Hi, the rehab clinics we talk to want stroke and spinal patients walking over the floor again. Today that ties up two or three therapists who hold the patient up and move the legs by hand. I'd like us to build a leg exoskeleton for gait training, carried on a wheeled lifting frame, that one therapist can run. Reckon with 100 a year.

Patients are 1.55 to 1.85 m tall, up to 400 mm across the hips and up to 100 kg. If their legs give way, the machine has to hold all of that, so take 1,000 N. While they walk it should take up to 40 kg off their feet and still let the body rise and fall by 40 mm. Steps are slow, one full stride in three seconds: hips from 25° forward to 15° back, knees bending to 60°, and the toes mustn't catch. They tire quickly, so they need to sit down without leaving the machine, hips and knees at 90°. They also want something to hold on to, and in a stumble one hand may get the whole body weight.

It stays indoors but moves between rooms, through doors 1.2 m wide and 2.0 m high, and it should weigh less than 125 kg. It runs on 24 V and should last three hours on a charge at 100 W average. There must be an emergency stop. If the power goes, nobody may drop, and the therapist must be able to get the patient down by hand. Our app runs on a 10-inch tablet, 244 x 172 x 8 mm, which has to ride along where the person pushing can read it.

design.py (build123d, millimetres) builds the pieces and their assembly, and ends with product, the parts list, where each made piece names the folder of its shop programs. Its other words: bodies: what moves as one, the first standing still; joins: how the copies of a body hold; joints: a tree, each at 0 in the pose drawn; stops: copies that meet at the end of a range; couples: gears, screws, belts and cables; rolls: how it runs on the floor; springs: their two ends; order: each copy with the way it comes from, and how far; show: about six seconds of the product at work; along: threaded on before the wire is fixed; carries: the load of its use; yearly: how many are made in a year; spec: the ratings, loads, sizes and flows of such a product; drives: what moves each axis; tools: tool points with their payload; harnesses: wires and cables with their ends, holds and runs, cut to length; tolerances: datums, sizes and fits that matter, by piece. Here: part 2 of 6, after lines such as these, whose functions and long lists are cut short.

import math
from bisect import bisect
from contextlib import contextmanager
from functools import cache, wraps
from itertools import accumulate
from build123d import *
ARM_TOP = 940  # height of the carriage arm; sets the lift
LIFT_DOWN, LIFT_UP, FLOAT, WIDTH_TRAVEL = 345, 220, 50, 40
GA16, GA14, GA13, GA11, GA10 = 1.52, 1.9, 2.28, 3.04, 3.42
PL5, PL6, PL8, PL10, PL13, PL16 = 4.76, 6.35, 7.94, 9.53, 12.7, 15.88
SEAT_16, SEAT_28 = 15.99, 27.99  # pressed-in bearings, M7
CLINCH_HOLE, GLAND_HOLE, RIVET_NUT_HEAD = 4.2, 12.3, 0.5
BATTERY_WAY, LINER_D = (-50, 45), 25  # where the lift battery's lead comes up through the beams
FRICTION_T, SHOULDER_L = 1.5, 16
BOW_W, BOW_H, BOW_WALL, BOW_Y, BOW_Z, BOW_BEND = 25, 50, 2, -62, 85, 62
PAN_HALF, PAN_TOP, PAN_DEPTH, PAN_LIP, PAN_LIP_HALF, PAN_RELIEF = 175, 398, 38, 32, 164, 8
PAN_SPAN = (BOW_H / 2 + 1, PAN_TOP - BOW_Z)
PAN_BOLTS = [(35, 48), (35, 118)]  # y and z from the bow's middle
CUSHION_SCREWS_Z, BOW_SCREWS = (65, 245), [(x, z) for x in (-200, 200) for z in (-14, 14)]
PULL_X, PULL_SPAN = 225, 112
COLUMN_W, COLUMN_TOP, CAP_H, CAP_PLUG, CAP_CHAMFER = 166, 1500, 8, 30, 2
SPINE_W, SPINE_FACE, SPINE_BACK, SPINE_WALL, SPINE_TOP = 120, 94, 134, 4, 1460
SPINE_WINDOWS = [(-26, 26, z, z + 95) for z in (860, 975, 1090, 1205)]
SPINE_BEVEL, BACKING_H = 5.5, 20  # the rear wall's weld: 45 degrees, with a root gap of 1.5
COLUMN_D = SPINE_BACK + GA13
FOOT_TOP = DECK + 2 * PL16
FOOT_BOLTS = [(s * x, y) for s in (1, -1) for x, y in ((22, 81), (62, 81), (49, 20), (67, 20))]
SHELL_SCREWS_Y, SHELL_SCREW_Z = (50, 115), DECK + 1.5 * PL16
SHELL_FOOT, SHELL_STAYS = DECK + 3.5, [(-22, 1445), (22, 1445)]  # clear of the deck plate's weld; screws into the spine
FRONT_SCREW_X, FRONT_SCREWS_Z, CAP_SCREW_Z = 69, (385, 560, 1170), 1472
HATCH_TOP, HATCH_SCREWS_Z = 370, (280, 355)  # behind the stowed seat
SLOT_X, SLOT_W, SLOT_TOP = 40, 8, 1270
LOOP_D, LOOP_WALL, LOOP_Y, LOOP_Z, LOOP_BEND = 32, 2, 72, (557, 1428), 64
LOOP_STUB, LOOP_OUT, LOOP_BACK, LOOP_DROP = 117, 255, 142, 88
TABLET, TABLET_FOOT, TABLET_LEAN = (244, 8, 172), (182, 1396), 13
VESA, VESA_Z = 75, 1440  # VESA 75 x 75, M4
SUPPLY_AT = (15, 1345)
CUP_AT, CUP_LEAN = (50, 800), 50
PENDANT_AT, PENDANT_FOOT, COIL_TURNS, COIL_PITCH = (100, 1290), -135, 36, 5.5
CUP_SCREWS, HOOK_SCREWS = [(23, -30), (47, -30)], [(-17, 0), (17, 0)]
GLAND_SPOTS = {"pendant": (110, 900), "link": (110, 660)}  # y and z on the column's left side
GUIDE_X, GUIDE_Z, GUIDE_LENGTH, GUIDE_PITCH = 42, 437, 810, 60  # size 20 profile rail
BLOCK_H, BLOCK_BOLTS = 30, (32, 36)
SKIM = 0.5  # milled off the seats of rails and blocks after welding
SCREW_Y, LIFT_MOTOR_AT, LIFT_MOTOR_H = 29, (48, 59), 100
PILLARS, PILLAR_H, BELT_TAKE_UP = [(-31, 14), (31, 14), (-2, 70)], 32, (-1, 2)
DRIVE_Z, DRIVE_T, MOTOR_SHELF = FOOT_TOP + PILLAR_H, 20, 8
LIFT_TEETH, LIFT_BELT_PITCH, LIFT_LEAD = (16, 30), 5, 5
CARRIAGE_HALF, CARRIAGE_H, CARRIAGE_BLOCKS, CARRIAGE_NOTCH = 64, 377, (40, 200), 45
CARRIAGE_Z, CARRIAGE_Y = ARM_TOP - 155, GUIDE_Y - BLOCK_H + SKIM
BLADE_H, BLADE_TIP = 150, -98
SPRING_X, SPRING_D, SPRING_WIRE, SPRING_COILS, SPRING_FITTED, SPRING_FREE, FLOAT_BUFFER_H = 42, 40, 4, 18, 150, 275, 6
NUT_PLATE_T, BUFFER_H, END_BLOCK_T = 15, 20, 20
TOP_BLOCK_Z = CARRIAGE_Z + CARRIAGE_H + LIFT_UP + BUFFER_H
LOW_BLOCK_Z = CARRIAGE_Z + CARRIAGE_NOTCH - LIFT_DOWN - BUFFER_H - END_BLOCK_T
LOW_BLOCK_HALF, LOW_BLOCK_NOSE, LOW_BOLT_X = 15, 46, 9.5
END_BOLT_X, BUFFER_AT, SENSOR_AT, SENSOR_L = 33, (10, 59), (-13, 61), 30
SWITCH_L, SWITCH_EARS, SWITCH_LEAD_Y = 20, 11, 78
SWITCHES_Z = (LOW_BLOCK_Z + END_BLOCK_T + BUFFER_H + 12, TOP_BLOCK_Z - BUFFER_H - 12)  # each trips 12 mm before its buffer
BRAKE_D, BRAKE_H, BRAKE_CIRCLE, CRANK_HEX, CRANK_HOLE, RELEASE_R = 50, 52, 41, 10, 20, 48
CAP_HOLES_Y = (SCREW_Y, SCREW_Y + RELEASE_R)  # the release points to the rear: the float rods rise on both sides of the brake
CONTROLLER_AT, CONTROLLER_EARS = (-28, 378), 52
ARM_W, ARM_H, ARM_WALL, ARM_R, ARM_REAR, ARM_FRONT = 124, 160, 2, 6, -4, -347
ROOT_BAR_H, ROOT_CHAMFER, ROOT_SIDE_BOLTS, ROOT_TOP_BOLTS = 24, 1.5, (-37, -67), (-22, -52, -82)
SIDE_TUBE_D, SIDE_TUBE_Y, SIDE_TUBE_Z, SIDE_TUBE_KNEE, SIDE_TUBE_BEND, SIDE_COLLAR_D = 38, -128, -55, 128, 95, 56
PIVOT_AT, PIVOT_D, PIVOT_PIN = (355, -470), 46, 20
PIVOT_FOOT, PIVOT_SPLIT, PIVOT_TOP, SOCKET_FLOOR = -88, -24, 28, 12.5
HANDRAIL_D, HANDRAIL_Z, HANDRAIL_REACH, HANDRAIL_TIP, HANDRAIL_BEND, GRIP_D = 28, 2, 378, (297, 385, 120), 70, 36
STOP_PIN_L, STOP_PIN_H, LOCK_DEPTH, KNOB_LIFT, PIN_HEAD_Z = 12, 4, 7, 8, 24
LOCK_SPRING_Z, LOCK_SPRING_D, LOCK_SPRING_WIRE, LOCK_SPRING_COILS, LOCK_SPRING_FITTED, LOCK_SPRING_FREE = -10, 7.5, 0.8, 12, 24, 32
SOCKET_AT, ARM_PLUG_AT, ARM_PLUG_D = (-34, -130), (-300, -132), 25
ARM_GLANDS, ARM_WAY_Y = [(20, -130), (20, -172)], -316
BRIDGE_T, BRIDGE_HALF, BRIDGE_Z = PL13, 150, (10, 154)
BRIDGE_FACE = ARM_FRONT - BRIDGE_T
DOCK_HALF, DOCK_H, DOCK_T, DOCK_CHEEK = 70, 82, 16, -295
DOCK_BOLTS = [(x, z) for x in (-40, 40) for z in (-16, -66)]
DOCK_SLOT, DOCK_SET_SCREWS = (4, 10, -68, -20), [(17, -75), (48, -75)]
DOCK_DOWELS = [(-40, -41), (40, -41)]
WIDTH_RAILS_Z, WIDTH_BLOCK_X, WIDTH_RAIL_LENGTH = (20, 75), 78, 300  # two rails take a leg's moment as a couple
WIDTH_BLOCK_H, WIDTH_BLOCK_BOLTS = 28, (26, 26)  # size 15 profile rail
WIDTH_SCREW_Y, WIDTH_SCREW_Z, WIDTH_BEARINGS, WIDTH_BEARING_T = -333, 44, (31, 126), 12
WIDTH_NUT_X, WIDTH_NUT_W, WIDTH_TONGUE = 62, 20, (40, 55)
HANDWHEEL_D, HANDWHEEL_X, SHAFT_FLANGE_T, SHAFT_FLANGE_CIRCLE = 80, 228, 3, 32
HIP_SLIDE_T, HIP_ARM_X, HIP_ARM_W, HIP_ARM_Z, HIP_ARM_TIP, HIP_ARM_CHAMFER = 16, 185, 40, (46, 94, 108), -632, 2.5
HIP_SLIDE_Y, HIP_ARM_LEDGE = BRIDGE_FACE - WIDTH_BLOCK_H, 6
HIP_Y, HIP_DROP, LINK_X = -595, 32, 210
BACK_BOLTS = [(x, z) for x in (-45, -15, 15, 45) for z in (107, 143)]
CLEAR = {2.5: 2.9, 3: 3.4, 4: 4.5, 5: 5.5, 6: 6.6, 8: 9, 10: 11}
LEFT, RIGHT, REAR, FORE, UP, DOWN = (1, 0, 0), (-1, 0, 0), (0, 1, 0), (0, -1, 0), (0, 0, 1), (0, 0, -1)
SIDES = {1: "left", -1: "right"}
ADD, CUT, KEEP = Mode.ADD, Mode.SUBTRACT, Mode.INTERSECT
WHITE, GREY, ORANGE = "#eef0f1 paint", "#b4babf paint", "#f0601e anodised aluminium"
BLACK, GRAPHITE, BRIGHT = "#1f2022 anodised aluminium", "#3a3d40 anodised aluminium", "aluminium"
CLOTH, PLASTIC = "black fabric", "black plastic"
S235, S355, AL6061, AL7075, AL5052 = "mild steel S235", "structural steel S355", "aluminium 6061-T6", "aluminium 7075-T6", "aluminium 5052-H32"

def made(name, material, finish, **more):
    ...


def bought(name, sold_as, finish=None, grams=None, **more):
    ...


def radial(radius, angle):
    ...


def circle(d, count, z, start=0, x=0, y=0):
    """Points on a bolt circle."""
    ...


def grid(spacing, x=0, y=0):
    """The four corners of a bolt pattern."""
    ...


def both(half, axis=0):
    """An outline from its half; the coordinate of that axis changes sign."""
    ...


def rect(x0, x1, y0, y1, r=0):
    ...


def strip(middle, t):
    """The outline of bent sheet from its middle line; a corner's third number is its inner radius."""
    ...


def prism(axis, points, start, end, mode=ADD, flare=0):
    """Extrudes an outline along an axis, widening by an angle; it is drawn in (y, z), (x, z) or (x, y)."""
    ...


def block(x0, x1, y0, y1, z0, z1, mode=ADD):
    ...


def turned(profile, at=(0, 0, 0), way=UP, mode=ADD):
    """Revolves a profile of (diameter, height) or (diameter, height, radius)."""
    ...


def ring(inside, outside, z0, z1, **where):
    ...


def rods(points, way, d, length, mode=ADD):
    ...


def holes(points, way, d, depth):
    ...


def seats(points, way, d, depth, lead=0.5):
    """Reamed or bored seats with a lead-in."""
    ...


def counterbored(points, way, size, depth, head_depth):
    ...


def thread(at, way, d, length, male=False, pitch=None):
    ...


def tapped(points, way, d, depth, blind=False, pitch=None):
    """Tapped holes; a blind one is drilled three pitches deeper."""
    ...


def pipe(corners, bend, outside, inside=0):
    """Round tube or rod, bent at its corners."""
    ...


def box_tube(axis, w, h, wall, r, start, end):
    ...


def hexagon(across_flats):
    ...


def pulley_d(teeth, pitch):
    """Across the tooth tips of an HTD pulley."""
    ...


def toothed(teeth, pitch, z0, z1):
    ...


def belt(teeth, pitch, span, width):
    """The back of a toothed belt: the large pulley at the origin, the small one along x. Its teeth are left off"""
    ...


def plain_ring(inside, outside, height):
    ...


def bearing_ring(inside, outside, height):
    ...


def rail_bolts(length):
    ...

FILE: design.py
@bought("Disc springs", "stack of three DIN 2093 disc springs B31.5, 31.5 x 16.3 x 1.25, 6.45 high when free", "blackened steel", 17, material="spring steel")
def make_disc_springs():  # as fitted; they brake the seat's swing
    high, t = (SHOULDER_L - FRICTION_T - PL10) / 3, 1.25
    with BuildPart() as p:
        turned([(31.5, 0), (31.5, t), (18, high), (31.5, 2 * high - t), (31.5, 2 * high + t), (18, 3 * high), (16.3, 3 * high), (16.3, 0)])
    return p.part


@made("Seat bracket", S355, WHITE)
def make_seat_bracket():  # inside the pan's flange
    near, far, top = BOW_W / 2, BOW_W / 2 + PAN_DEPTH - 1, PAN_BOLTS[-1][1] + 13
    with BuildPart() as p:
        prism("x", [(near, -BOW_H / 2), (near + 14, -BOW_H / 2, 6), (far, 10, 10), (far, top, 6), (near + 8, top, 6), (near + 8, BOW_H / 2, 1), (near, BOW_H / 2)], -PL6 / 2, PL6 / 2)
        tapped([(PL6 / 2, y, z) for y, z in PAN_BOLTS], RIGHT, 6, PL6)
    return p.part


@made("Seat pan", AL5052, WHITE)
def make_seat_pan():  # a tray, flanged on all four sides
    t, (low, high) = GA11, PAN_SPAN
    x = PAN_HALF - t / 2
    with BuildPart() as p:
        prism("z", strip(both([(x, PAN_DEPTH), (x, t / 2, 4)]), t), low + PAN_RELIEF, high - PAN_RELIEF)
        prism("x", strip([(PAN_LIP, low + t / 2), (t / 2, low + t / 2, 4), (t / 2, high - t / 2, 4), (PAN_LIP, high - t / 2)], t), -PAN_LIP_HALF, PAN_LIP_HALF)
        holes([(-PAN_HALF, y - BOW_W / 2, z) for y, z in PAN_BOLTS], LEFT, 7, 2 * PAN_HALF)
        holes([(0, 0, z) for z in CUSHION_SCREWS_Z], REAR, 6, t)
    return p.part


@bought("Seat cushion", "upholstered seat pad 328 x 271 x 38, on a board with M5 nuts", "#e6e8e8 plastic", 520)
def make_seat_cushion():
    low, high = PAN_SPAN[0] + PAN_RELIEF, PAN_SPAN[1] - PAN_RELIEF
    with BuildPart() as p:
        prism("x", [(0, low), (PAN_DEPTH, low, 8), (PAN_DEPTH, high, 8), (0, high)], -PAN_LIP_HALF, PAN_LIP_HALF)
        tapped([(0, 0, z) for z in CUSHION_SCREWS_Z], REAR, 5, 10)
    return p.part


@bought("Seat pull", "aluminium bow handle 12 x 112, M5", BRIGHT, 60)
def make_seat_pull():
    with BuildPart() as p:
        pipe([(x, 0, z) for x, z in both([(PULL_SPAN / 2, 0), (PULL_SPAN / 2, 46)])], 16, 12)
        tapped([(s * PULL_SPAN / 2, 0, 0) for s in SIDES], UP, 5, 14)
    return p.part


# ======================================================================== Column and lift

@made("Column foot", S355, WHITE)
def make_column_foot():
    half = COLUMN_W / 2 - GA13 - 0.05
    with BuildPart() as p:
        prism("z", rect(-half, half, 6, SPINE_BACK, 8), 0, PL16)
        holes([(x, y, PL16) for x, y in FOOT_BOLTS], DOWN, CLEAR[10], PL16)
        holes([(*BATTERY_WAY, PL16)], DOWN, 22, PL16)
        prism("z", rect(-50, 50, SPINE_FACE + 8, SPINE_BACK - 12, 8), 0, PL16, CUT)
        prism("z", rect(-22, 26, 23, 59, 10), 0, PL16, CUT)
        tapped([(x, y, PL16) for x, y in PILLARS], DOWN, 6, PL16)
        for s in SIDES:
            tapped([(s * half, y, PL16 / 2) for y in SHELL_SCREWS_Y], (-s, 0, 0), 5, 10, True)
    return p.part


@made("Spine", S355, WHITE)
def make_spine():  # precision tube to EN 10305-5
    half = (SPINE_BACK - SPINE_FACE) / 2
    with BuildPart() as p:
        box_tube("z", SPINE_W, 2 * half, SPINE_WALL, 2 * SPINE_WALL, FOOT_TOP, SPINE_TOP)
        prism("x", [(half - SPINE_BEVEL, FOOT_TOP), (half, FOOT_TOP), (half, FOOT_TOP + SPINE_BEVEL)], -SPINE_W / 2, SPINE_W / 2, CUT)
        for s in SIDES:  # a seat for each rail, with a shoulder to set it against
            prism("y", rect(*sorted((s * (GUIDE_X - 10), s * (SPINE_W / 2 + 10))), GUIDE_Z - 8, GUIDE_Z + GUIDE_LENGTH + 8, 8), -half, SKIM - half, CUT)
        for window in SPINE_WINDOWS:  # where the carriage's moment runs out
            prism("y", rect(*window, 15), -half, half, CUT)
        tapped([(s * GUIDE_X, SKIM - half, GUIDE_Z + GUIDE_LENGTH / 2 + z) for s in SIDES for z in rail_bolts(GUIDE_LENGTH)], REAR, 5, SPINE_WALL - SKIM)
        tapped([(s * SWITCH_EARS, -half, z) for s in SIDES for z in SWITCHES_Z], REAR, 3, SPINE_WALL)
        tapped([(s * x, -half, z + END_BLOCK_T / 2) for s in SIDES for x, z in ((LOW_BOLT_X, LOW_BLOCK_Z), (END_BOLT_X, TOP_BLOCK_Z))], REAR, 6, SPINE_WALL)
        tapped([(CONTROLLER_AT[0], -half, CONTROLLER_AT[1] + s * CONTROLLER_EARS) for s in SIDES], REAR, 4, SPINE_WALL)
        tapped([(s * VESA / 2, half, VESA_Z - VESA / 2) for s in SIDES], FORE, 4, SPINE_WALL)
        tapped([(SUPPLY_AT[0], half, SUPPLY_AT[1] + s * 31) for s in SIDES], FORE, 4, SPINE_WALL)
        tapped([(x, half, z) for x, z in SHELL_STAYS], FORE, 5, SPINE_WALL)
    return p.part


@made("Weld backing", S355, WHITE)
def make_weld_backing():  # the spine's bevelled rear wall is welded right through onto it, and dressed flush for the shell; the other walls take fillets
    half = SPINE_W / 2 - 2 * SPINE_WALL
    with BuildPart() as p:
        prism("y", both([(half, 0), (half, BACKING_H, 6)]), -GA11, 0)
    return p.part


FLANGE_NUTS = [(s * FRONT_SCREW_X, GA16 + GA13, z) for s in SIDES for z in HATCH_SCREWS_Z + FRONT_SCREWS_Z]
WALL_NUTS = [(COLUMN_W / 2 - GA13, at[0] + y, at[1] + z) for at, spots in ((CUP_AT, CUP_SCREWS), (PENDANT_AT, HOOK_SCREWS)) for y, z in spots]


@made("Column shell", AL5052, WHITE)
def make_column_shell():
    t, half = GA13, COLUMN_W / 2
    x, front, back = half - t / 2, GA16 + t / 2, SPINE_BACK + t / 2
    with BuildPart() as p:
        prism("z", strip(both([(FRONT_SCREW_X - 6, front), (x, front, 3), (x, back, 3)]), t), SHELL_FOOT, COLUMN_TOP - CAP_H)
        holes([(-half, y, SHELL_SCREW_Z) for y in SHELL_SCREWS_Y], LEFT, 6, COLUMN_W)
        holes([(-half, LOOP_Y, z) for z in LOOP_Z], LEFT, CLEAR[8], COLUMN_W)
        holes([(x, COLUMN_D, z) for x, z in grid((VESA, VESA), y=VESA_Z)], FORE, 5, t)
        holes([(SUPPLY_AT[0], COLUMN_D, SUPPLY_AT[1] + s * 31) for s in SIDES], FORE, 5, t)
        holes([(x, COLUMN_D, z) for x, z in SHELL_STAYS], FORE, 6, t)
        holes([(s * FRONT_SCREW_X, GA16, CAP_SCREW_Z) for s in SIDES], REAR, 4, t)
        holes([(half, y, z) for y, z in GLAND_SPOTS.values()], RIGHT, GLAND_HOLE, t)
        holes(FLANGE_NUTS, FORE, CLINCH_HOLE, t)
        holes(WALL_NUTS, LEFT, CLINCH_HOLE, t)
    return p.part


@made("Loop doubler", AL5052, WHITE)
def make_loop_doubler():  # leads a push loop's moment to the shell's corners
    with BuildPart() as p:
        prism("x", rect(10, SPINE_BACK - 6, -25, 25, 5), -PL6 / 2, PL6 / 2)
        holes([(PL6 / 2, LOOP_Y, 0)], RIGHT, CLEAR[8], PL6)
    return p.part


@made("Column front", AL5052, WHITE)
def make_column_front():
    with BuildPart() as p:
        prism("y", rect(5 - COLUMN_W / 2, COLUMN_W / 2 - 5, HATCH_TOP + 0.5, COLUMN_TOP - CAP_H - 0.5, 1), 0, GA16)
        for s in SIDES:  # open below, so that it comes off with the arm in place
            prism("y", rect(s * SLOT_X - SLOT_W / 2, s * SLOT_X + SLOT_W / 2, SHELL_FOOT, SLOT_TOP, 2), 0, GA16, CUT)
        holes([(s * FRONT_SCREW_X, 0, z) for s in SIDES for z in (*FRONT_SCREWS_Z, CAP_SCREW_Z)] + [(0, 0, z) for z in FRONT_SCREWS_Z], REAR, 4, GA16)
    return p.part


HATCH_SCREWS = [(s * FRONT_SCREW_X, 0, z) for s in SIDES for z in HATCH_SCREWS_Z] + [(0, 0, HATCH_SCREWS_Z[1])]


@made("Column hatch", AL5052, WHITE)
def make_column_hatch():  # opens on the lift's belt, motor and plugs
    with BuildPart() as p:
        prism("y", rect(5 - COLUMN_W / 2, COLUMN_W / 2 - 5, SHELL_FOOT, HATCH_TOP, 1), 0, GA16)
        holes(HATCH_SCREWS, REAR, 4, GA16)
    return p.part


@made("Front stiffener", AL5052, BLACK)
def make_front_stiffener():  # behind the strip between the slots
    with BuildPart() as p:
        prism("y", rect(-10, 10, HATCH_SCREWS_Z[1] - 10, SLOT_TOP + 30, 2), 0, GA11)
        tapped([(0, 0, z) for z in (HATCH_SCREWS_Z[1], *FRONT_SCREWS_Z)], REAR, 3, GA11)
    return p.part


@made("Column cap", AL6061, WHITE)
def make_column_cap():
    half, front = COLUMN_W / 2 - GA13 - 0.3, GA16 + GA13
    under = COLUMN_TOP - CAP_H
    with BuildPart() as p:
        prism("z", rect(-COLUMN_W / 2, COLUMN_W / 2, 0, COLUMN_D, 6), 0, CAP_H)
        chamfer(p.edges().group_by(Axis.Z)[-1], CAP_CHAMFER)
        prism("z", rect(-half, half, front, SPINE_BACK, 5), -CAP_PLUG, 0)
        prism("z", rect(4 - half, half - 4, front + 7, SPINE_BACK - 7, 12), -CAP_PLUG, CAP_H - 3, CUT)
        block(-56, 56, front, front + 7, -CAP_PLUG, 0, CUT)  # clears the brake
        tapped([(s * FRONT_SCREW_X, front, CAP_SCREW_Z - under) for s in SIDES], REAR, 3, 12)
        tapped([(s * VESA / 2, SPINE_BACK, VESA_Z + VESA / 2 - under) for s in SIDES], FORE, 4, 7)
        holes([(0, y, CAP_H) for y in CAP_HOLES_Y], DOWN, CRANK_HOLE, 3)  # for the hand crank, and for a thumb on the brakes' release
    return p.part


def flush_plug(d):
    with BuildPart() as p:
        turned([(0, -1), (d - 3, -1), (d - 3, -5), (d + 0.2, -5), (d + 0.2, 0), (d + 3, 0), (d + 2, 0.6), (0, 0.6)])
    return p.part


@bought("Crank plug", "flush blanking plug 20 mm", "white plastic", 1, material="TPE")
def make_crank_plug():
    return flush_plug(CRANK_HOLE)


LOOP_HALF = (LOOP_Z[1] - LOOP_Z[0]) / 2
LOOP_PATH = both([(0, 0, LOOP_HALF), (LOOP_STUB, 0, LOOP_HALF), (LOOP_OUT, LOOP_BACK, LOOP_HALF - LOOP_DROP)], 2)


@made("Push loop", "aluminium 6063-T6", BRIGHT)
def make_push_loop():
    with BuildPart() as p:
        pipe(LOOP_PATH, LOOP_BEND, LOOP_D, LOOP_D - 2 * LOOP_WALL)
    return p.part


@made("Loop plug", AL6061, BRIGHT)
def make_loop_plug():
    d = LOOP_D - 2 * LOOP_WALL - 0.2
    with BuildPart() as p:
        turned([(0, 0), (LOOP_D + 2, 0), (LOOP_D + 2, 3), (d, 3), (d, 19), (d - 2, 20), (0, 20)])
        tapped([(0, 0, 0)], UP, 8, 20)
    return p.part


TABLET_PLACE = Pos(0, TABLET_FOOT[0] - COLUMN_D, TABLET_FOOT[1] - VESA_Z) * Rot(X=TABLET_LEAN)


@made("Tablet cradle", "PA12", "#cfd3d6 paint")
def make_tablet_cradle():
    w, t, _ = TABLET
    with BuildPart() as tray:
        prism("y", rect(-w / 2 - 4, w / 2 + 4, -8, 92, 4), -3, t + 3)
        block(-w / 2 - 0.4, w / 2 + 0.4, 0, t + 0.5, 0, 93, CUT)
        prism("y", rect(5 - w / 2, w / 2 - 5, 7, 100, 4), t, t + 4, CUT)
    back = [TABLET_PLACE * Pos(0, -2, z) for z in (-4, 90)]
    with BuildPart() as p:
        prism("x", [(0, back[0].position.Z), *((b.position.Y, b.position.Z) for b in back), (0, back[1].position.Z)], -46, 46)
        prism("y", rect(-30, 30, -42, 38, 4), 0, 60, CUT)
        add(TABLET_PLACE * tray.part)
        counterbored([(x, 50, z) for x, z in grid((VESA, VESA))], FORE, 4, 50, 46)
        holes([(x, 50, z) for x, z in grid((VESA, VESA))], REAR, 8, 10)
    return p.part


@bought("Tablet", "10 inch tablet computer with Wi-Fi and its own battery", "#a9abb0 plastic", 420)
def make_tablet():
    w, t, h = TABLET
    with BuildPart() as p:
        prism("y", rect(-w / 2, w / 2, 0, h, 7), 0, t - 1)
        ring(5, 9, 0, 0.8, at=(14 - w / 2, 0, h - 14), way=FORE)  # camera
    return p.part


@bought("Tablet screen", "10 inch tablet computer with Wi-Fi and its own battery", "#23252b plastic", 100)
def make_tablet_screen():
    w, t, h = TABLET
    with BuildPart() as p:
        prism("y", rect(1 - w / 2, w / 2 - 1, 1, h - 1, 6), t - 1, t)
    return p.part


@bought("Tablet supply", "DC converter 24 V to USB-C, 30 W", "#c4c6c6 plastic", 90)
def make_tablet_supply():
    with BuildPart() as p:
        prism("y", rect(-34, 34, -25, 25, 3), 0, 32)
        prism("y", rect(-8, 8, -37, 37, 3), 0, 3)
        holes([(0, 0, s * 31) for s in SIDES], REAR, CLEAR[4], 3)
    return p.part


@bought("Cable clip", "self-adhesive cable clip 6 mm", "white plastic", 2, material="TPE")
def make_cable_clip():
    with BuildPart() as p:
        turned([(0, 0), (26, 0), (22, 13, 6), (0, 13)], way=REAR)
        holes([(0, 6, -15)], UP, 6, 30)
    return p.part


CUP_PLACE = Pos(33, 0, 0) * Rot(X=-CUP_LEAN)


@made("Remote cup", "PA12", WHITE)
def make_remote_cup():
    axis = (CUP_PLACE * Pos(0, 0, 1)).position - CUP_PLACE.position
    with BuildPart() as p:
        prism("x", rect(-5, 56, -38, 42, 10), 0, 4)
        turned([(0, -4), (56, -4, 6), (64, 52), (0, 52)], CUP_PLACE.position, axis)
        turned([(0, 0), (44.6, 0), (44.6, 40), (56, 52), (0, 52)], CUP_PLACE.position, axis, CUT)
        holes([(0, y, z) for y, z in CUP_SCREWS], LEFT, 3.6, 4)
    return p.part


@bought("Trigger remote", "wireless trigger remote with its own cell", PLASTIC, 130)
def make_trigger_remote():
    with BuildPart() as p:
        turned([(0, 0), (44, 0, 5), (44, 75), (35, 88), (0, 88)])
        pipe([(0, 0, 80), (0, 0, 122), (0, 78, 156)], 30, 34)
        with Locations((0, 78, 156)):
            Sphere(17.5)
        prism("x", [(12, 84), (30, 92, 3), (40, 116, 3), (24, 122)], -6, 6)  # trigger
    return p.part


@made("Pendant hook", "PA12", WHITE)
def make_pendant_hook():
    with BuildPart() as p:
        prism("x", rect(-23, 23, -34, 8, 6), 0, 4)
        holes([(0, y, z) for y, z in HOOK_SCREWS], LEFT, 3.6, 4)
        block(0, 10, -16, 16, -32, -10)
        block(4, 7.4, -12.3, 12.3, -33, -9, CUT)
    return p.part


PENDANT = "two-button hand switch with hook and coiled cord"
COIL_END = PENDANT_FOOT - COIL_TURNS * COIL_PITCH - 16


@bought("Pendant coil", PENDANT, "#c3c6c4 plastic", 60)
def make_pendant_coil():
    turns = [(d, PENDANT_FOOT - 8 - (k + part) * COIL_PITCH) for k in range(COIL_TURNS) for d, part in ((16, 0), (22, 0.25), (22, 0.75))]
    with BuildPart() as p:
        turned([(0, PENDANT_FOOT), (6, PENDANT_FOOT), (6, PENDANT_FOOT - 8), *turns, (16, COIL_END + 8), (6, COIL_END + 8), (6, COIL_END), (0, COIL_END)], (22, 0, 0))
    return p.part


@bought("Lift pendant", PENDANT, "#d5d8d6 plastic", 140)
def make_lift_pendant():
    with BuildPart() as p:
        prism("x", both([(19, PENDANT_FOOT, 14), (28, 22, 16)]), 11, 33)
        fillet(p.faces().sort_by(Axis.X)[-1].edges(), 6)
        prism("y", [(12, -10), (7.2, -10), (7.2, -30), (4.2, -30), (4.2, -6), (12, -6)], -12, 12)
        rods([(33, 0, z) for z in (-8, -38)], LEFT, 20, 1.5)
    return p.part


@made("Drive pillar", AL6061, BRIGHT)
def make_drive_pillar():
    with BuildPart() as p:
        ring(CLEAR[6], 14, 0, PILLAR_H)
    return p.part


LIFT_MOTOR_BOLTS = [p[:2] for p in circle(70, 4, 0, 45, *LIFT_MOTOR_AT)]  # 60 mm servo flange
LIFT_BELT_ANGLE = math.degrees(math.atan2(LIFT_MOTOR_AT[1] - SCREW_Y, LIFT_MOTOR_AT[0]))


@made("Drive plate", AL6061, BRIGHT)
def make_drive_plate():
    x, y = LIFT_MOTOR_AT
    with BuildPart() as p:
        prism("z", [(-39, 6, 6), (79, 6, 6), (79, 91, 4), (-14, 91, 6), (-22, 40, 12), (-39, 26, 6)], 0, DRIVE_T)
        prism("z", rect(x - 31, 100, y - 31, 110, 6), MOTOR_SHELF, DRIVE_T, CUT)
        with BuildSketch(Pos(*radial(sum(BELT_TAKE_UP) / 2, LIFT_BELT_ANGLE))):  # the motor shifts in slots to tension the belt
            with Locations(LIFT_MOTOR_AT):
                Circle(26.6)
            with Locations(*LIFT_MOTOR_BOLTS):
                SlotCenterToCenter(BELT_TAKE_UP[1] - BELT_TAKE_UP[0], CLEAR[5], rotation=LIFT_BELT_ANGLE)
        extrude(amount=MOTOR_SHELF, mode=CUT)
        holes([(0, SCREW_Y, 0)], UP, 24, DRIVE_T)
        seats([(0, SCREW_Y, DRIVE_T)], DOWN, SEAT_28, 8)
        seats([(0, SCREW_Y, 0)], UP, SEAT_28, 8)
        holes([(a, b, 0) for a, b in PILLARS], UP, CLEAR[6], DRIVE_T)
    return p.part


@made("Motor nut plate", S235, "zinc steel")
def make_motor_nut_plate():  # under the slots
    with BuildPart() as p:
        prism("z", rect(-30, 30, -30, 30, 5), -PL5, 0)
        holes([(0, 0, 0)], DOWN, 50, PL5)
        tapped(circle(70, 4, 0, 45), DOWN, 5, PL5)
    return p.part


@bought("Thrust bearing inner", "angular contact bearing 7001, 12x28x8, sealed", "steel", 8)
def make_thrust_bearing_inner():
    return bearing_ring(12, 17, 8)


@bought("Thrust bearing outer", "angular contact bearing 7001, 12x28x8, sealed", "steel", 14)
def make_thrust_bearing_outer():
    return bearing_ring(17.1, 28, 8)


@bought("Bearing 6001 inner", "BEARING 6001")
def make_bearing_6001_inner():
    return bearing_ring(12, 17.1, 8)


@bought("Bearing 6001 outer", "BEARING 6001")
def make_bearing_6001_outer():
    return bearing_ring(17.2, 28, 8)


BALL_SCREW = "ball screw 20 x 5 with flange nut and safety nut, ends machined"
LIFT_SERVO = "servo motor 60 mm, 24 V 400 W, 1.27 N m, 3000 rpm, with encoder"
SCREW_BRAKE = "double spring-applied brake 50 mm with hand release, 24 V 16 W, 2 x 2.5 N m, for a 10 mm hexagon"
NUT_BOLTS = [radial(23.5, a) for a in (0, 45, 135, 180, 225, 315)]  # DIN 69051 flange, form B
KEY_Z, KEY_L = -16.5, 14


@bought("Ball screw", BALL_SCREW, "steel", 2365)
def make_ball_screw():  # z = 0 at the drive plate's underside; only the lower bearings locate it
    top = TOP_BLOCK_Z - DRIVE_Z
    with BuildPart() as p:
        turned([(0, -26), (10, -26), (10, -7), (12, -7), (12, DRIVE_T), (16, DRIVE_T), (16, DRIVE_T + 6), (20, DRIVE_T + 6), (20, top - 6), (16, top - 6), (16, top - 1), (12, top - 1), (12, top + 12), (0, top + 12)])
        prism("z", hexagon(CRANK_HEX), top + 12, top + END_BLOCK_T + BRAKE_H + 20)  # carries the brakes' discs, and takes the crank above them
        prism("y", rect(-1.49, 1.49, KEY_Z - KEY_L / 2, KEY_Z + KEY_L / 2, 1.48), 3.2, 6, CUT)  # keyway 3 P9
        block(-6, 6, -6, -4.5, -26, -10, CUT)
        thread((0, 0, 0), DOWN, 12, 7, male=True, pitch=1)
    return p.part


@bought("Ball nut", BALL_SCREW, "steel", 340)
def make_ball_nut():
    with BuildPart() as p:
        turned([(20.1, 0), (58, 0), (58, -10), (36, -10), (36, -62), (20.1, -62)])
        block(-30, 30, -22, 22, -62, 0, KEEP)
        holes([(x, y, 0) for x, y in NUT_BOLTS], DOWN, CLEAR[6], 10)
    return p.part


@bought("Pulley key", "DIN 6885 A parallel key 3x3x14", "steel", 1)
def make_pulley_key():
    with BuildPart() as p:
        prism("y", rect(-1.5, 1.5, -KEY_L / 2, KEY_L / 2, 1.49), 0, 3)
    return p.part


@bought("Screw brake", SCREW_BRAKE, "blackened steel", 500)
def make_screw_brake():
    with BuildPart() as p:
        ring(14, BRAKE_D, 0, BRAKE_H)
        holes([(0, 0, z + 2.95) for z in (0, BRAKE_H / 2)], UP, 35.1, 5.1)
        holes(circle(BRAKE_CIRCLE, 3, 0, 90), UP, CLEAR[4], BRAKE_H)
    return p.part


@bought("Screw brake release", SCREW_BRAKE, "#d0202c paint", 30)
def make_screw_brake_release():
    middle, pad = BRAKE_H / 2, BRAKE_H + 14
    with BuildPart() as p:
        ring(BRAKE_D, BRAKE_D + 4, middle - 5, middle + 5)
        block(5, BRAKE_D, -BRAKE_D, BRAKE_D, 0, BRAKE_H, KEEP)
        prism("y", strip([(BRAKE_D / 2 + 0.5, middle), (RELEASE_R, middle, 6), (RELEASE_R, pad)], 3), -5, 5)
        rods([(RELEASE_R, 0, pad)], UP, 16, 3)
    return p.part


@bought("Screw brake disc", SCREW_BRAKE, "steel", 20)
def make_screw_brake_disc():
    with BuildPart() as p:
        rods([(0, 0, 3)], UP, 35, 5)
        prism("z", hexagon(CRANK_HEX + 0.06), 3, 8, CUT)
    return p.part


@bought("Bearing nut", "self-locking bearing nut M12 x 1", "blackened steel", 8)
def make_bearing_nut():
    with BuildPart() as p:
        prism("z", hexagon(18), 0, 6)
        turned([(12, 0), (16.6, 0), (21, 1.2), (21, 4.8), (16.6, 6), (12, 6)], mode=KEEP)
        thread((0, 0, 0), UP, 12, 6, pitch=1)
    return p.part


@bought("Lift motor", LIFT_SERVO, "black paint", 1200)
def make_lift_motor():
    with BuildPart() as p:
        prism("z", rect(-30, 30, -30, 30, 6), 0, LIFT_MOTOR_H)
        holes(circle(76, 4, 8, 45), UP, 17, LIFT_MOTOR_H)
        holes(circle(70, 4, 0, 45), UP, CLEAR[5], 8)
        rods([(0, 0, 0)], DOWN, 49.98, 3)
        holes([(0, 0, -3)], UP, 14.1, 33)
    return p.part


@bought("Lift motor shaft", LIFT_SERVO, "steel", 50)
def make_lift_motor_shaft():
    with BuildPart() as p:
        rods([(0, 0, -30)], UP, 14, 59.95)
        block(-6, 6, -8, -6, -30, -12, CUT)
    return p.part


def lift_pulley(teeth, bore, flanged, keyed=False):
    d = pulley_d(teeth, LIFT_BELT_PITCH)
    with BuildPart() as p:
        toothed(teeth, LIFT_BELT_PITCH, 1, 18)
        rods([(0, 0, 0), (0, 0, 18)], UP, d + 5 if flanged else d - 6, 1)
        holes([(0, 0, 0)], UP, bore, 19)
        if keyed:
            block(-1.5, 1.5, 0, bore / 2 + 1.4, 0, 19, CUT)
        tapped([(0, -d / 2, 9.5)], REAR, 4, d / 2 - bore / 2 + 0.5)
    return p.part


@bought("Lift motor pulley", "timing pulley HTD 5M, 16 teeth, 15 wide", "steel", 42)
def make_lift_motor_pulley():
    return lift_pulley(LIFT_TEETH[0], 14, True)


@bought("Lift screw pulley", "timing pulley HTD 5M, 30 teeth, 15 wide", BRIGHT, 75)
def make_lift_screw_pulley():
    return lift_pulley(LIFT_TEETH[1], 10, False, keyed=True)


@bought("Lift belt", "toothed belt HTD 230-5M-15", "black rubber", 13, material="rubber")
def make_lift_belt():
    with BuildPart() as p:
        belt(LIFT_TEETH, LIFT_BELT_PITCH, math.dist((0, SCREW_Y), LIFT_MOTOR_AT), 15)
    return p.part


@bought("Lift controller", "servo drive 24 V 20 A, 40 A peak, with CAN, brake output, dynamic braking when off, self-fed safe stop loop, analogue input and 1.5 A charger", "#30343a paint", 260)
def make_lift_controller():
    with BuildPart() as p:
        prism("y", rect(-30, 30, -45, 45, 3), -26, 0)
        prism("y", rect(-12, 12, -58, 58, 3), -3, 0)
        holes([(0, 0, s * CONTROLLER_EARS) for s in SIDES], FORE, CLEAR[4], 3)
    return p.part


@made("Top block", AL6061, BRIGHT)
def make_top_block():
    with BuildPart() as p:
        prism("z", both([(22, 9, 8), (22, SPINE_FACE - 12, 5), (42, SPINE_FACE - 12, 2), (42, SPINE_FACE)]), 0, END_BLOCK_T)
        holes([(s * END_BOLT_X, SPINE_FACE, END_BLOCK_T / 2) for s in SIDES], FORE, CLEAR[6], 12)
        tapped([(*BUFFER_AT, 0)], UP, 6, END_BLOCK_T)
        holes([(0, SCREW_Y, 0)], UP, 24, END_BLOCK_T)
        seats([(0, SCREW_Y, 0)], UP, SEAT_28, 9)
        tapped(circle(BRAKE_CIRCLE, 3, END_BLOCK_T, 90, y=SCREW_Y), DOWN, 4, 9, True)
        tapped([(*SENSOR_AT, 0)], UP, 12, END_BLOCK_T, pitch=1)
    return p.part

@made("Low block", AL6061, BRIGHT)
def make_low_block():  # between the rails: the carriage's notch comes down over it
    with BuildPart() as p:
        block(-LOW_BLOCK_HALF, LOW_BLOCK_HALF, LOW_BLOCK_NOSE, SPINE_FACE, 0, END_BLOCK_T)
        holes([(s * LOW_BOLT_X, SPINE_FACE, END_BLOCK_T / 2) for s in SIDES], FORE, CLEAR[6], SPINE_FACE - LOW_BLOCK_NOSE)
        tapped([(0, BUFFER_AT[1], 0)], UP, 6, END_BLOCK_T)
        holes([(0, SWITCH_LEAD_Y, 0)], UP, 8, END_BLOCK_T)  # for the limit switch's lead
    return p.part


@bought("Lift buffer", "rubber buffer 20 x 20 with M6 stud", "black rubber", 14)
def make_lift_buffer():
    with BuildPart() as p:
        turned([(0, -15), (6, -15), (6, 0), (20, 0), (20, BUFFER_H, 2), (0, BUFFER_H)])
        thread((0, 0, 0), DOWN, 6, 15, male=True)
    return p.part


@bought("Limit switch", "inductive proximity switch, flanged block, 4 mm range, 24 V", "#e0b020 plastic", 18)
def make_limit_switch():  # on the spine: the carriage plate passes its face 2 mm off, and never meets it
    with BuildPart() as p:
        prism("y", rect(-6, 6, -SWITCH_L / 2, SWITCH_L / 2, 1), CARRIAGE_Y - SKIM + 2 - SPINE_FACE, 0)
        prism("y", rect(-15, 15, -5, 5, 2), -3, 0)
        holes([(s * SWITCH_EARS, 0, 0) for s in SIDES], FORE, CLEAR[3], 3)
    return p.part


@bought("Float sensor", "laser distance sensor M12 x 1, 20 to 800 mm, 24 V, analogue, with its nut", "stainless steel", 25)
def make_float_sensor():  # reads the carriage's height; less the nut's, that is the springs' stroke and so the relief
    with BuildPart() as p:
        turned([(0, 0), (12, 0), (12, END_BLOCK_T), (16, END_BLOCK_T), (16, END_BLOCK_T + 4), (12, END_BLOCK_T + 4), (12, SENSOR_L), (0, SENSOR_L)])
        thread((0, 0, END_BLOCK_T), DOWN, 12, END_BLOCK_T, male=True, pitch=1)
    return p.part


@made("Carriage plate", S355, "black paint")
def make_carriage_plate():  # its upper blocks stand close above the blades; its neck carries only the shelf
    half, shoulder, head = CARRIAGE_HALF + 2, CARRIAGE_BLOCKS[1] + 30, CARRIAGE_H - 24
    with BuildPart() as p:
        prism("y", both([(half, 0, 3), (half, shoulder, 6), (22, shoulder + 20, 15), (22, head - 25, 15), (half - 2, head, 6), (half - 2, CARRIAGE_H, 3)]), -PL10, -SKIM)
        prism("y", rect(-16, 16, CARRIAGE_NOTCH + 30, shoulder - 25, 12), -PL10, 0, CUT)
        prism("y", rect(-LOW_BLOCK_HALF - 2, LOW_BLOCK_HALF + 2, -10, CARRIAGE_NOTCH, 5), -PL10, 0, CUT)
        for s in SIDES:
            prism("y", rect(*sorted((s * 52, s * 90)), 74, BLADE_H - 12, 10), -PL10, 0, CUT)
        holes([(x, 0, z) for s in SIDES for h in CARRIAGE_BLOCKS for x, z in grid(BLOCK_BOLTS, s * GUIDE_X, h)], FORE, CLEAR[5], PL10)
    return p.part


ROOT_BAR_Z = [-ARM_WALL - ROOT_BAR_H / 2, ARM_WALL + GA16 + ROOT_BAR_H / 2 - ARM_H]


@made("Carriage blade", S355, "black paint")
def make_carriage_blade():
    with BuildPart() as p:
        prism("x", [(BLADE_TIP, 0, 6), (CARRIAGE_Y - PL10, 0), (CARRIAGE_Y - PL10, BLADE_H), (BLADE_TIP, BLADE_H, 6)], -PL6 / 2, PL6 / 2)
        for front, rear in ((BLADE_TIP + 18, -20), (10, 40)):
            prism("x", rect(front, rear, 26, BLADE_H - 26, 14), -PL6 / 2, PL6 / 2, CUT)
        holes([(-PL6 / 2, y, ARM_TOP + z - CARRIAGE_Z) for y in ROOT_SIDE_BOLTS for z in ROOT_BAR_Z], LEFT, CLEAR[8], PL6)
    return p.part


@made("Carriage shelf", S355, "black paint")
def make_carriage_shelf():  # rests on the float springs
    with BuildPart() as p:
        prism("z", both([(CARRIAGE_HALF - 2, 8, 18), (CARRIAGE_HALF - 2, CARRIAGE_Y - PL10)]), 0, PL10)
        holes([(0, SCREW_Y, 0)], UP, 24, PL10)
        seats([(s * SPRING_X, SCREW_Y, PL10) for s in SIDES], DOWN, 16, PL10)
    return p.part


@bought("Float bush", "plain bearing bush 14 x 16 x 9", "bronze", 3, material="sintered bronze")
def make_float_bush():
    return plain_ring(14, 16.05, 9)


@made("Nut plate", AL7075, BRIGHT)
def make_nut_plate():
    with BuildPart() as p:
        prism("z", rect(-63, 63, -22, 22, 18), 0, NUT_PLATE_T)
        holes([(0, 0, 0)], UP, 22, NUT_PLATE_T)
        tapped([(x, y, 0) for x, y in NUT_BOLTS], UP, 6, NUT_PLATE_T)
        tapped([(s * SPRING_X, 0, NUT_PLATE_T) for s in SIDES], DOWN, 10, NUT_PLATE_T)
    return p.part


FLOAT_ROD_H, FLOAT_SLEEVE_H = SPRING_FITTED + PL10 + FLOAT + FLOAT_BUFFER_H, SPRING_FITTED - FLOAT - FLOAT_BUFFER_H


@made("Float rod", "stainless steel 303", "stainless steel")
def make_float_rod():  # runs in the shelf's bush; a buffer at either end ends the float
    with BuildPart() as p:
        turned([(0, -14), (8, -14), (10, -13), (10, -3), (7.6, -3), (7.6, 0), (13.92, 0), (13.92, FLOAT_ROD_H - 1), (12, FLOAT_ROD_H), (0, FLOAT_ROD_H)])
        thread((0, 0, -3), DOWN, 10, 11, male=True)
        tapped([(0, 0, FLOAT_ROD_H)], DOWN, 6, 12, True)
    return p.part


@made("Float sleeve", "acetal (POM)", "white plastic")
def make_float_sleeve():  # keeps a spring straight
    with BuildPart() as p:
        turned([(14, 0), (30, 0), (30, FLOAT_SLEEVE_H - 6), (26, FLOAT_SLEEVE_H), (14, FLOAT_SLEEVE_H)])
    return p.part


@bought("Float buffer", "polyurethane buffer ring 13.8 x 22 x 6", "#b8402a plastic", 2, material="polyurethane")
def make_float_buffer():
    return plain_ring(13.8, 22, FLOAT_BUFFER_H)


@bought("Float cap", "DIN 6340 heavy washer 6.4 x 22 x 3", "zinc steel", 8)
def make_float_cap():
    return plain_ring(6.4, 22, 3)


@made("Float spring", "spring steel", "blackened steel")
def make_float_spring():
    return plain_ring(SPRING_D - 2 * SPRING_WIRE, SPRING_D, SPRING_FITTED)


# ======================================================================== Arm and handrails; z = 0 on the arm's top

@made("Root bar", AL6061, BRIGHT)
def make_root_bar():  # between the blades
    half = SLOT_X - PL6 / 2 - 0.05
    with BuildPart() as p:
        block(-half, half, -94, -10, -ROOT_BAR_H / 2, ROOT_BAR_H / 2)
        chamfer(p.edges().filter_by(Plane.XY), ROOT_CHAMFER)
        tapped([(0, y, ROOT_BAR_H / 2) for y in ROOT_TOP_BOLTS], DOWN, 8, ROOT_BAR_H)
        for s in SIDES:
            tapped([(s * half, y, 0) for y in ROOT_SIDE_BOLTS], (-s, 0, 0), 8, 16, True)
    return p.part


@made("Root shim", AL5052, BRIGHT)
def make_root_shim():  # under the lower bar; its gauge is picked to suit each arm tube
    with BuildPart() as p:
        prism("z", rect(-34, 34, -92, -12, 4), -GA16, 0)
        holes([(0, y, 0) for y in ROOT_TOP_BOLTS], DOWN, 10, GA16)
    return p.part


@made("Arm tube", S235, WHITE)
def make_arm_tube():  # z = 0 on its middle line
    half, top = ARM_W / 2, ARM_H / 2
    y, z = SOCKET_AT
    with BuildPart() as p:
        box_tube("y", ARM_W, ARM_H, ARM_WALL, ARM_R, ARM_FRONT + PL8, ARM_REAR)
        holes([(-half, SIDE_TUBE_Y, top + SIDE_TUBE_Z)], LEFT, SIDE_TUBE_D + 0.1, ARM_W)
        holes([(0, b, top) for b in ROOT_TOP_BOLTS], DOWN, CLEAR[8], ARM_H)
        holes([(0, ARM_WAY_Y, top)], DOWN, 25, ARM_WALL)  # cables to the back unit
        holes([(-half, y, top + z)], LEFT, 20, ARM_WALL)
        holes([(half, ARM_PLUG_AT[0], top + ARM_PLUG_AT[1])], RIGHT, ARM_PLUG_D, ARM_WALL)
        holes([(-half, y + s * 10, top + z + s * 12) for s in SIDES], LEFT, CLEAR[3], ARM_WALL)
        holes([(a, b, -top) for a, b in ARM_GLANDS], UP, GLAND_HOLE, ARM_WALL)
    return p.part


@bought("Arm plug", "flush blanking plug 25 mm", "white plastic", 1, material="TPE")
def make_arm_plug():
    return flush_plug(ARM_PLUG_D)


@bought("Grommet", "rubber grommet 25 x 19 for 2 mm sheet", "black rubber", 3, material="rubber")
def make_grommet():
    with BuildPart() as p:
        turned([(19, 1.5, 1), (29, 1.5, 1), (29, 0), (25, 0), (25, -ARM_WALL), (29, -ARM_WALL), (29, -ARM_WALL - 1.5, 1), (19, -ARM_WALL - 1.5, 1)])
    return p.part


END_PLATE_POCKET = rect(10 - ARM_W / 2, ARM_W / 2 - 10, 10 - ARM_H, -DOCK_H - 8, 12)


@made("Arm end plate", S235, WHITE)
def make_arm_end_plate():
    with BuildPart() as p:
        prism("y", rect(-ARM_W / 2, ARM_W / 2, -ARM_H, 0, ARM_R), 0, PL8)
        prism("y", rect(-26, 26, 12 - DOCK_H, -18, 10), 0, PL8, CUT)  # behind the bridge's tongue
        prism("y", END_PLATE_POCKET, ARM_WALL, PL8, CUT)  # below the dock it only closes the arm
        tapped([(x, 0, z) for x, z in DOCK_BOLTS], REAR, 8, PL8)
        seats([(x, 0, z) for x, z in DOCK_DOWELS], REAR, 8, PL8)
    return p.part


@bought("Charging socket", "panel socket, 2 poles, 10 A", PLASTIC, 18)
def make_charging_socket():
    with BuildPart() as p:
        prism("x", rect(-14, 14, -16, 16, 3), -3, 0)
        rods([(-9, 0, 0)], LEFT, 19.8, 12)
        holes([(0, s * 10, s * 12) for s in SIDES], RIGHT, CLEAR[3], 3)
    return p.part


@bought("Socket cap", "dust cap for a 20 mm socket", "#20b8a0 plastic", 4, material="TPE")
def make_socket_cap():
    with BuildPart() as p:
        turned([(19.2, 6), (26, 6), (26, 15, 3), (0, 15), (0, 9), (19.2, 9)], way=RIGHT)
        block(-14, -11, -3, 3, -18, -11)
    return p.part


SIDE_TUBE_WAY = Vector(PIVOT_AT[0] - SIDE_TUBE_KNEE, PIVOT_AT[1] - SIDE_TUBE_Y).normalized()
SIDE_TUBE_PATH = [(0, 0, 0), (SIDE_TUBE_KNEE, 0, 0), tuple(Vector(PIVOT_AT[0], PIVOT_AT[1] - SIDE_TUBE_Y) - SIDE_TUBE_WAY * SOCKET_FLOOR)]
SIDE_TUBE_WALL, HANDRAIL_WALL = 4, 5
HANDRAIL_SWING, SWING_STOP_R = round(2 * math.degrees(math.asin(SIDE_TUBE_WAY.X)), 1), 17  # the stop pin stands over the side tube


@made("Side tube", S355, WHITE)
def make_side_tube():
    with BuildPart() as p:
        pipe(SIDE_TUBE_PATH, SIDE_TUBE_BEND, SIDE_TUBE_D, SIDE_TUBE_D - 2 * SIDE_TUBE_WALL)
    return p.part


@made("Side tube collar", S355, WHITE)
def make_side_tube_collar():  # spreads the side tube's weld over the arm's thin wall
    return plain_ring(SIDE_TUBE_D + 0.1, SIDE_COLLAR_D, GA10)


PIN_SCREW_ANGLES, PIN_FOOT, PIN_GROOVE = (135, 225), -76, 18


@made("Handrail post", S355, WHITE)
def make_handrail_post():  # the side tube comes from +x
    with BuildPart() as p:
        turned([(0, PIVOT_FOOT), (PIVOT_D - 4, PIVOT_FOOT), (PIVOT_D, PIVOT_FOOT + 2), (PIVOT_D, PIVOT_SPLIT - 0.5), (PIVOT_D - 1, PIVOT_SPLIT), (0, PIVOT_SPLIT)])
        seats([(0, 0, PIVOT_SPLIT)], DOWN, PIVOT_PIN, PIVOT_SPLIT - PIN_FOOT)
        seats([(SWING_STOP_R, 0, PIVOT_SPLIT)], DOWN, 7.98, STOP_PIN_L - STOP_PIN_H, 0.3)
        seats([(*radial(SWING_STOP_R, s * HANDRAIL_SWING / 2 - 90), PIVOT_SPLIT) for s in SIDES], DOWN, 8.03, LOCK_DEPTH + 1, 0.6)  # shut and open
        holes([(SOCKET_FLOOR, 0, SIDE_TUBE_Z)], LEFT, SIDE_TUBE_D + 1, PIVOT_D)
        for a in PIN_SCREW_ANGLES:
            tapped([(*radial(PIVOT_D / 2, a), SIDE_TUBE_Z)], (*radial(-1, a), 0), 8, 14)
    return p.part


@made("Handrail pin", "alloy steel 42CrMo4", "blackened steel")
def make_handrail_pin():  # its collar keeps the hub down, and the set screws stand in its groove
    d, collar, top = PIVOT_PIN - 0.05, PIN_HEAD_Z + 0.3, PIVOT_TOP + 11
    with BuildPart() as p:
        turned([(0, PIN_FOOT), (d - 2, PIN_FOOT), (d, PIN_FOOT + 1), (d, collar), (25, collar), (25, collar + 3), (12, collar + 3), (12, top - 0.5), (11, top), (0, top)])
        ring(PIN_GROOVE, PIVOT_PIN, SIDE_TUBE_Z - 4.25, SIDE_TUBE_Z + 4.25, mode=CUT)
    return p.part


@made("Handrail hub", S355, WHITE)
def make_handrail_hub():
    with BuildPart() as p:
        ring(PIVOT_PIN, PIVOT_D, PIVOT_SPLIT, PIVOT_TOP)
        chamfer(p.edges().filter_by(GeomType.CIRCLE), 0.5)
        holes([(0, -SOCKET_FLOOR, HANDRAIL_Z)], FORE, SIDE_TUBE_D + 1, PIVOT_D)
        with BuildSketch(Plane.XY.offset(PIVOT_SPLIT)):
            with BuildLine(mode=Mode.PRIVATE):
                track = CenterArc((0, 0), SWING_STOP_R, 90 - HANDRAIL_SWING / 2, HANDRAIL_SWING)
            SlotArc(track, 8.2)  # its ends stop the swing
        extrude(amount=STOP_PIN_H + 0.5, mode=CUT)
        holes([(0, 0, PIVOT_TOP)], DOWN, 26, PIVOT_TOP - PIN_HEAD_Z)
        seats([(SWING_STOP_R, 0, PIVOT_SPLIT)], UP, 8, LOCK_SPRING_Z + LOCK_SPRING_FITTED - PIVOT_SPLIT, 0.3)  # for the lock pin and its spring
        holes([(SWING_STOP_R, 0, PIVOT_SPLIT)], UP, 4.7, PIVOT_TOP - PIVOT_SPLIT)
    return p.part


FERRULE_L = 36


@made("Handrail ferrule", S355, WHITE)
def make_handrail_ferrule():
    with BuildPart() as p:
        ring(HANDRAIL_D + 0.1, SIDE_TUBE_D, 0, FERRULE_L)
        chamfer(p.edges().group_by(Axis.Z)[-1], 0.5)
    return p.part


@made("Lock knob", AL6061, WHITE)
def make_lock_knob():  # pulled up, it draws the lock pin out of the post
    with BuildPart() as p:
        turned([(0, 0), (60, 0, 3), (60, 11, 6), (30, 16, 30), (0, 16)])
        holes([(0, 0, 0)], UP, 12.4, 11.5)
        seats([(SWING_STOP_R, 0, 0)], UP, 4.47, 9, 0.3)
    return p.part


@made("Lock pin", "alloy steel 42CrMo4", "blackened steel")
def make_lock_pin():  # its coned tip draws the handrail home
    tip, step, top = PIVOT_SPLIT - LOCK_DEPTH, LOCK_SPRING_Z + LOCK_SPRING_FITTED - KNOB_LIFT, PIVOT_TOP + 8
    with BuildPart() as p:
        turned([(0, tip), (6.6, tip), (7.95, tip + 2.5), (7.95, LOCK_SPRING_Z), (5.6, LOCK_SPRING_Z), (5.6, step), (4.5, step), (4.5, top - 0.4), (3.7, top), (0, top)])
    return p.part


@made("Lock spring", "spring steel", "blackened steel")
def make_lock_spring():
    return plain_ring(LOCK_SPRING_D - 2 * LOCK_SPRING_WIRE, LOCK_SPRING_D, LOCK_SPRING_FITTED)


def handrail_path(start):
    """Along -y from the hub's axis, then inward along x."""
    x, y, z = HANDRAIL_TIP
    return [(0, -start, 0), (0, -HANDRAIL_REACH, 0), (math.hypot(x, z), -y, 0)]


@made("Handrail", S355, WHITE)
def make_handrail():
    with BuildPart() as p:
        pipe(handrail_path(SOCKET_FLOOR), HANDRAIL_BEND, HANDRAIL_D, HANDRAIL_D - 2 * HANDRAIL_WALL)
    return p.part


@bought("Handrail grip", "NBR foam grip hose 27 x 36", "#2b2c2e plastic", 45, material="foam")
def make_handrail_grip():
    with BuildPart() as p:
        pipe(handrail_path(SOCKET_FLOOR + FERRULE_L + 3), HANDRAIL_BEND, GRIP_D, HANDRAIL_D - 1)
    return p.part


@bought("Handrail plug", "ribbed tube plug 28 x 5", PLASTIC, 6, material="HDPE")
def make_handrail_plug():
    bore = HANDRAIL_D - 2 * HANDRAIL_WALL + 0.1
    with BuildPart() as p:
        turned([(0, -14), (bore, -14), (bore, 0), (GRIP_D - 1, 0), (GRIP_D - 1, 5, 4), (0, 5)])
    return p.part


# ======================================================================== Pelvis; z = 0 on the arm's top

WIDTH_BEARING_BOLTS = (-16, 40)  # from the width screw's height


@made("Pelvis bridge", AL7075, BLACK)
def make_pelvis_bridge():  # y = 0 on its front face
    low, high = BRIDGE_Z
    with BuildPart() as p:
        prism("y", both([(54, -DOCK_H, 6), (54, low, 8), (BRIDGE_HALF, low, 4), (BRIDGE_HALF, 96, 6), (70, 96, 10), (56, high, 6)]), 0, BRIDGE_T)
        for window in ((-22, 22, 10 - DOCK_H, -34), (-22, 22, 33, 62)):
            prism("y", rect(*window, 8), 0, BRIDGE_T, CUT)
        for s in SIDES:  # the windows' ends stop the width nuts
            ends = sorted(s * (WIDTH_NUT_X + x) for x in (-WIDTH_NUT_W / 2, WIDTH_NUT_W / 2 + WIDTH_TRAVEL))
            prism("y", rect(*ends, WIDTH_TONGUE[0] - 4, WIDTH_TONGUE[1] + 4, 3.5), 0, BRIDGE_T, CUT)
        holes([(x, 0, z) for x, z in DOCK_BOLTS], REAR, CLEAR[8], BRIDGE_T)
        seats([(x, BRIDGE_T, z) for x, z in DOCK_DOWELS], FORE, 8.03, BRIDGE_T)
        tapped([(x, 0, z) for x in rail_bolts(WIDTH_RAIL_LENGTH) for z in WIDTH_RAILS_Z], REAR, 4, BRIDGE_T)
        tapped([(x, 0, z) for x, z in BACK_BOLTS], REAR, 6, BRIDGE_T)
        tapped([(s * x, 0, WIDTH_SCREW_Z + z) for s in SIDES for x in WIDTH_BEARINGS for z in WIDTH_BEARING_BOLTS], REAR, 4, BRIDGE_T)
    return p.part


@made("Dock", AL6061, WHITE)
def make_dock():  # clamps the bridge's tongue to the arm; y = 0 on the tongue
    cheek, inner = DOCK_CHEEK - BRIDGE_FACE, ARM_W / 2 + 0.5
    with BuildPart() as p:
        prism("z", both([(DOCK_HALF, -DOCK_T), (DOCK_HALF, cheek), (inner, cheek), (inner, 0)]), -DOCK_H, 0)
        counterbored([(x, -DOCK_T, z) for x, z in DOCK_BOLTS], REAR, 8, DOCK_T, 8)
        prism("y", rect(-28, 28, 8 - DOCK_H, -8, 10), 4 - DOCK_T, 0, CUT)
        prism("x", rect(*DOCK_SLOT, 2.9), -DOCK_HALF, DOCK_HALF, CUT)  # shows that the tongue is home
        for s in SIDES:
            tapped([(s * DOCK_HALF, y, z) for y, z in DOCK_SET_SCREWS], (-s, 0, 0), 5, DOCK_HALF - inner)
    return p.part


HIP_ARM_BOLTS = grid((20, 30), HIP_ARM_X + HIP_ARM_W / 2, sum(HIP_ARM_Z[:2]) / 2)
HIP_SLIDE_BOLTS = [spot for z in WIDTH_RAILS_Z for spot in grid(WIDTH_BLOCK_BOLTS, WIDTH_BLOCK_X, z)]


def hip_slide(s):
    """Stands on a block of each width rail; y = 0 on the blocks."""
    (low, high, _), foot = HIP_ARM_Z, 1
    inner, outer = WIDTH_NUT_X - WIDTH_NUT_W / 2, HIP_ARM_X + HIP_ARM_W
    edge = [(inner, foot, 2), (WIDTH_BLOCK_X + 22, foot, 6), (WIDTH_BLOCK_X + 44, low, 15), (outer, low, 2), (outer, high, 2), (inner, high, 2)]
    with BuildPart() as p:
        prism("y", [(s * x, z, r) for x, z, r in edge], -HIP_SLIDE_T, 0)
        counterbored([(s * x, -HIP_SLIDE_T, z) for x, z in HIP_SLIDE_BOLTS], REAR, 4, HIP_SLIDE_T, 4.5)
        counterbored([(s * WIDTH_NUT_X, -HIP_SLIDE_T, sum(WIDTH_TONGUE) / 2)], REAR, 6, HIP_SLIDE_T, 6.5)
        counterbored([(s * x, 0, z) for x, z in HIP_ARM_BOLTS], FORE, 6, HIP_SLIDE_T, 7)
    return p.part


@made("Left hip slide", AL7075, GRAPHITE)
def make_left_hip_slide():
    return hip_slide(1)


@made("Right hip slide", AL7075, GRAPHITE)
def make_right_hip_slide():
    return hip_slide(-1)


@made("Width nut", "brass C360", "black paint")
def make_width_nut():  # on the width screw's axis; its tongue reaches between the blocks to the hip slide
    low, high = (z - WIDTH_SCREW_Z for z in WIDTH_TONGUE)
    tip = HIP_SLIDE_Y - WIDTH_SCREW_Y
    with BuildPart() as p:
        prism("x", [(tip, low), (-11, low, 3.5), (-11, -11, 3), (11, -11, 4), (11, high, 4), (tip, high)], -WIDTH_NUT_W / 2, WIDTH_NUT_W / 2)
        tapped([(WIDTH_NUT_W / 2, 0, 0)], RIGHT, 12, WIDTH_NUT_W)
        tapped([(0, tip, (low + high) / 2)], REAR, 6, 13, True)
    return p.part


WIDTH_SCREW_SPAN, WIDTH_SCREW_END = (WIDTH_BEARINGS[0] + WIDTH_BEARING_T / 2 + 0.2, WIDTH_BEARINGS[1] - WIDTH_BEARING_T / 2 - 0.2), 155
HANDWHEEL_SCREW_X = 146


@made("Width screw", "stainless steel 303", "stainless steel")
def make_width_screw():  # along z, which counts from the robot's middle
    a, b = WIDTH_SCREW_SPAN
    with BuildPart() as p:
        turned([(0, a - 12), (7, a - 12), (7.92, a - 11.5), (7.92, a), (10, a), (12, a + 1), (12, b - 1), (10, b), (7.92, b), (7.92, WIDTH_SCREW_END - 0.5), (7, WIDTH_SCREW_END), (0, WIDTH_SCREW_END)])
        block(3.2, 5, -5, 5, WIDTH_SCREW_END - 15, WIDTH_SCREW_END, CUT)
        thread((0, 0, a), UP, 12, b - a, male=True)
    return p.part


@made("Width bearing", AL6061, GRAPHITE)
def make_width_bearing():  # hard anodised and greased
    foot = ARM_FRONT - WIDTH_SCREW_Y
    low, high = WIDTH_BEARING_BOLTS
    with BuildPart() as p:
        prism("x", [(foot, low - 6), (9, low - 6, 2), (9, high + 6, 2), (foot, high + 6)], -WIDTH_BEARING_T / 2, WIDTH_BEARING_T / 2)
        seats([(WIDTH_BEARING_T / 2, 0, 0)], RIGHT, 8, WIDTH_BEARING_T, 0.3)
        holes([(0, foot, z) for z in WIDTH_BEARING_BOLTS], REAR, CLEAR[4], 9 - foot)
    return p.part


@made("Handwheel shaft", AL7075, BRIGHT)
def make_handwheel_shaft():
    start, end = WIDTH_SCREW_END - 17, HANDWHEEL_X + 4
    with BuildPart() as p:
        turned([(0, start), (17, start), (18, start + 0.5), (18, end - 24), (11.97, end - 24), (11.97, end - 0.5), (11, end), (0, end)])
        seats([(0, 0, start)], UP, 8, 19)
        tapped([(9, 0, HANDWHEEL_SCREW_X)], RIGHT, 4, 6)
        block(5, 7, -6, 6, end - 22, end, CUT)
    return p.part


@bought("Handwheel", "three-spoke handwheel 80 mm, bore 12", PLASTIC, 75, material="PA6-GF30")
def make_handwheel():
    with BuildPart() as p:
        turned(rect(HANDWHEEL_D - 22, HANDWHEEL_D, -9, 9, 5))
        turned([(0, -20), (26, -20), (30, 4, 2), (0, 4)])
        with PolarLocations(21, 3, 60):
            Box(22, 11, 7)
        holes([(0, 0, -20)], UP, 12, 24)
        tapped([(14, 0, -13)], RIGHT, 4, 8.5)
    return p.part


HIP_SEAT_X = LINK_X - 1  # the hip bracket's outer face
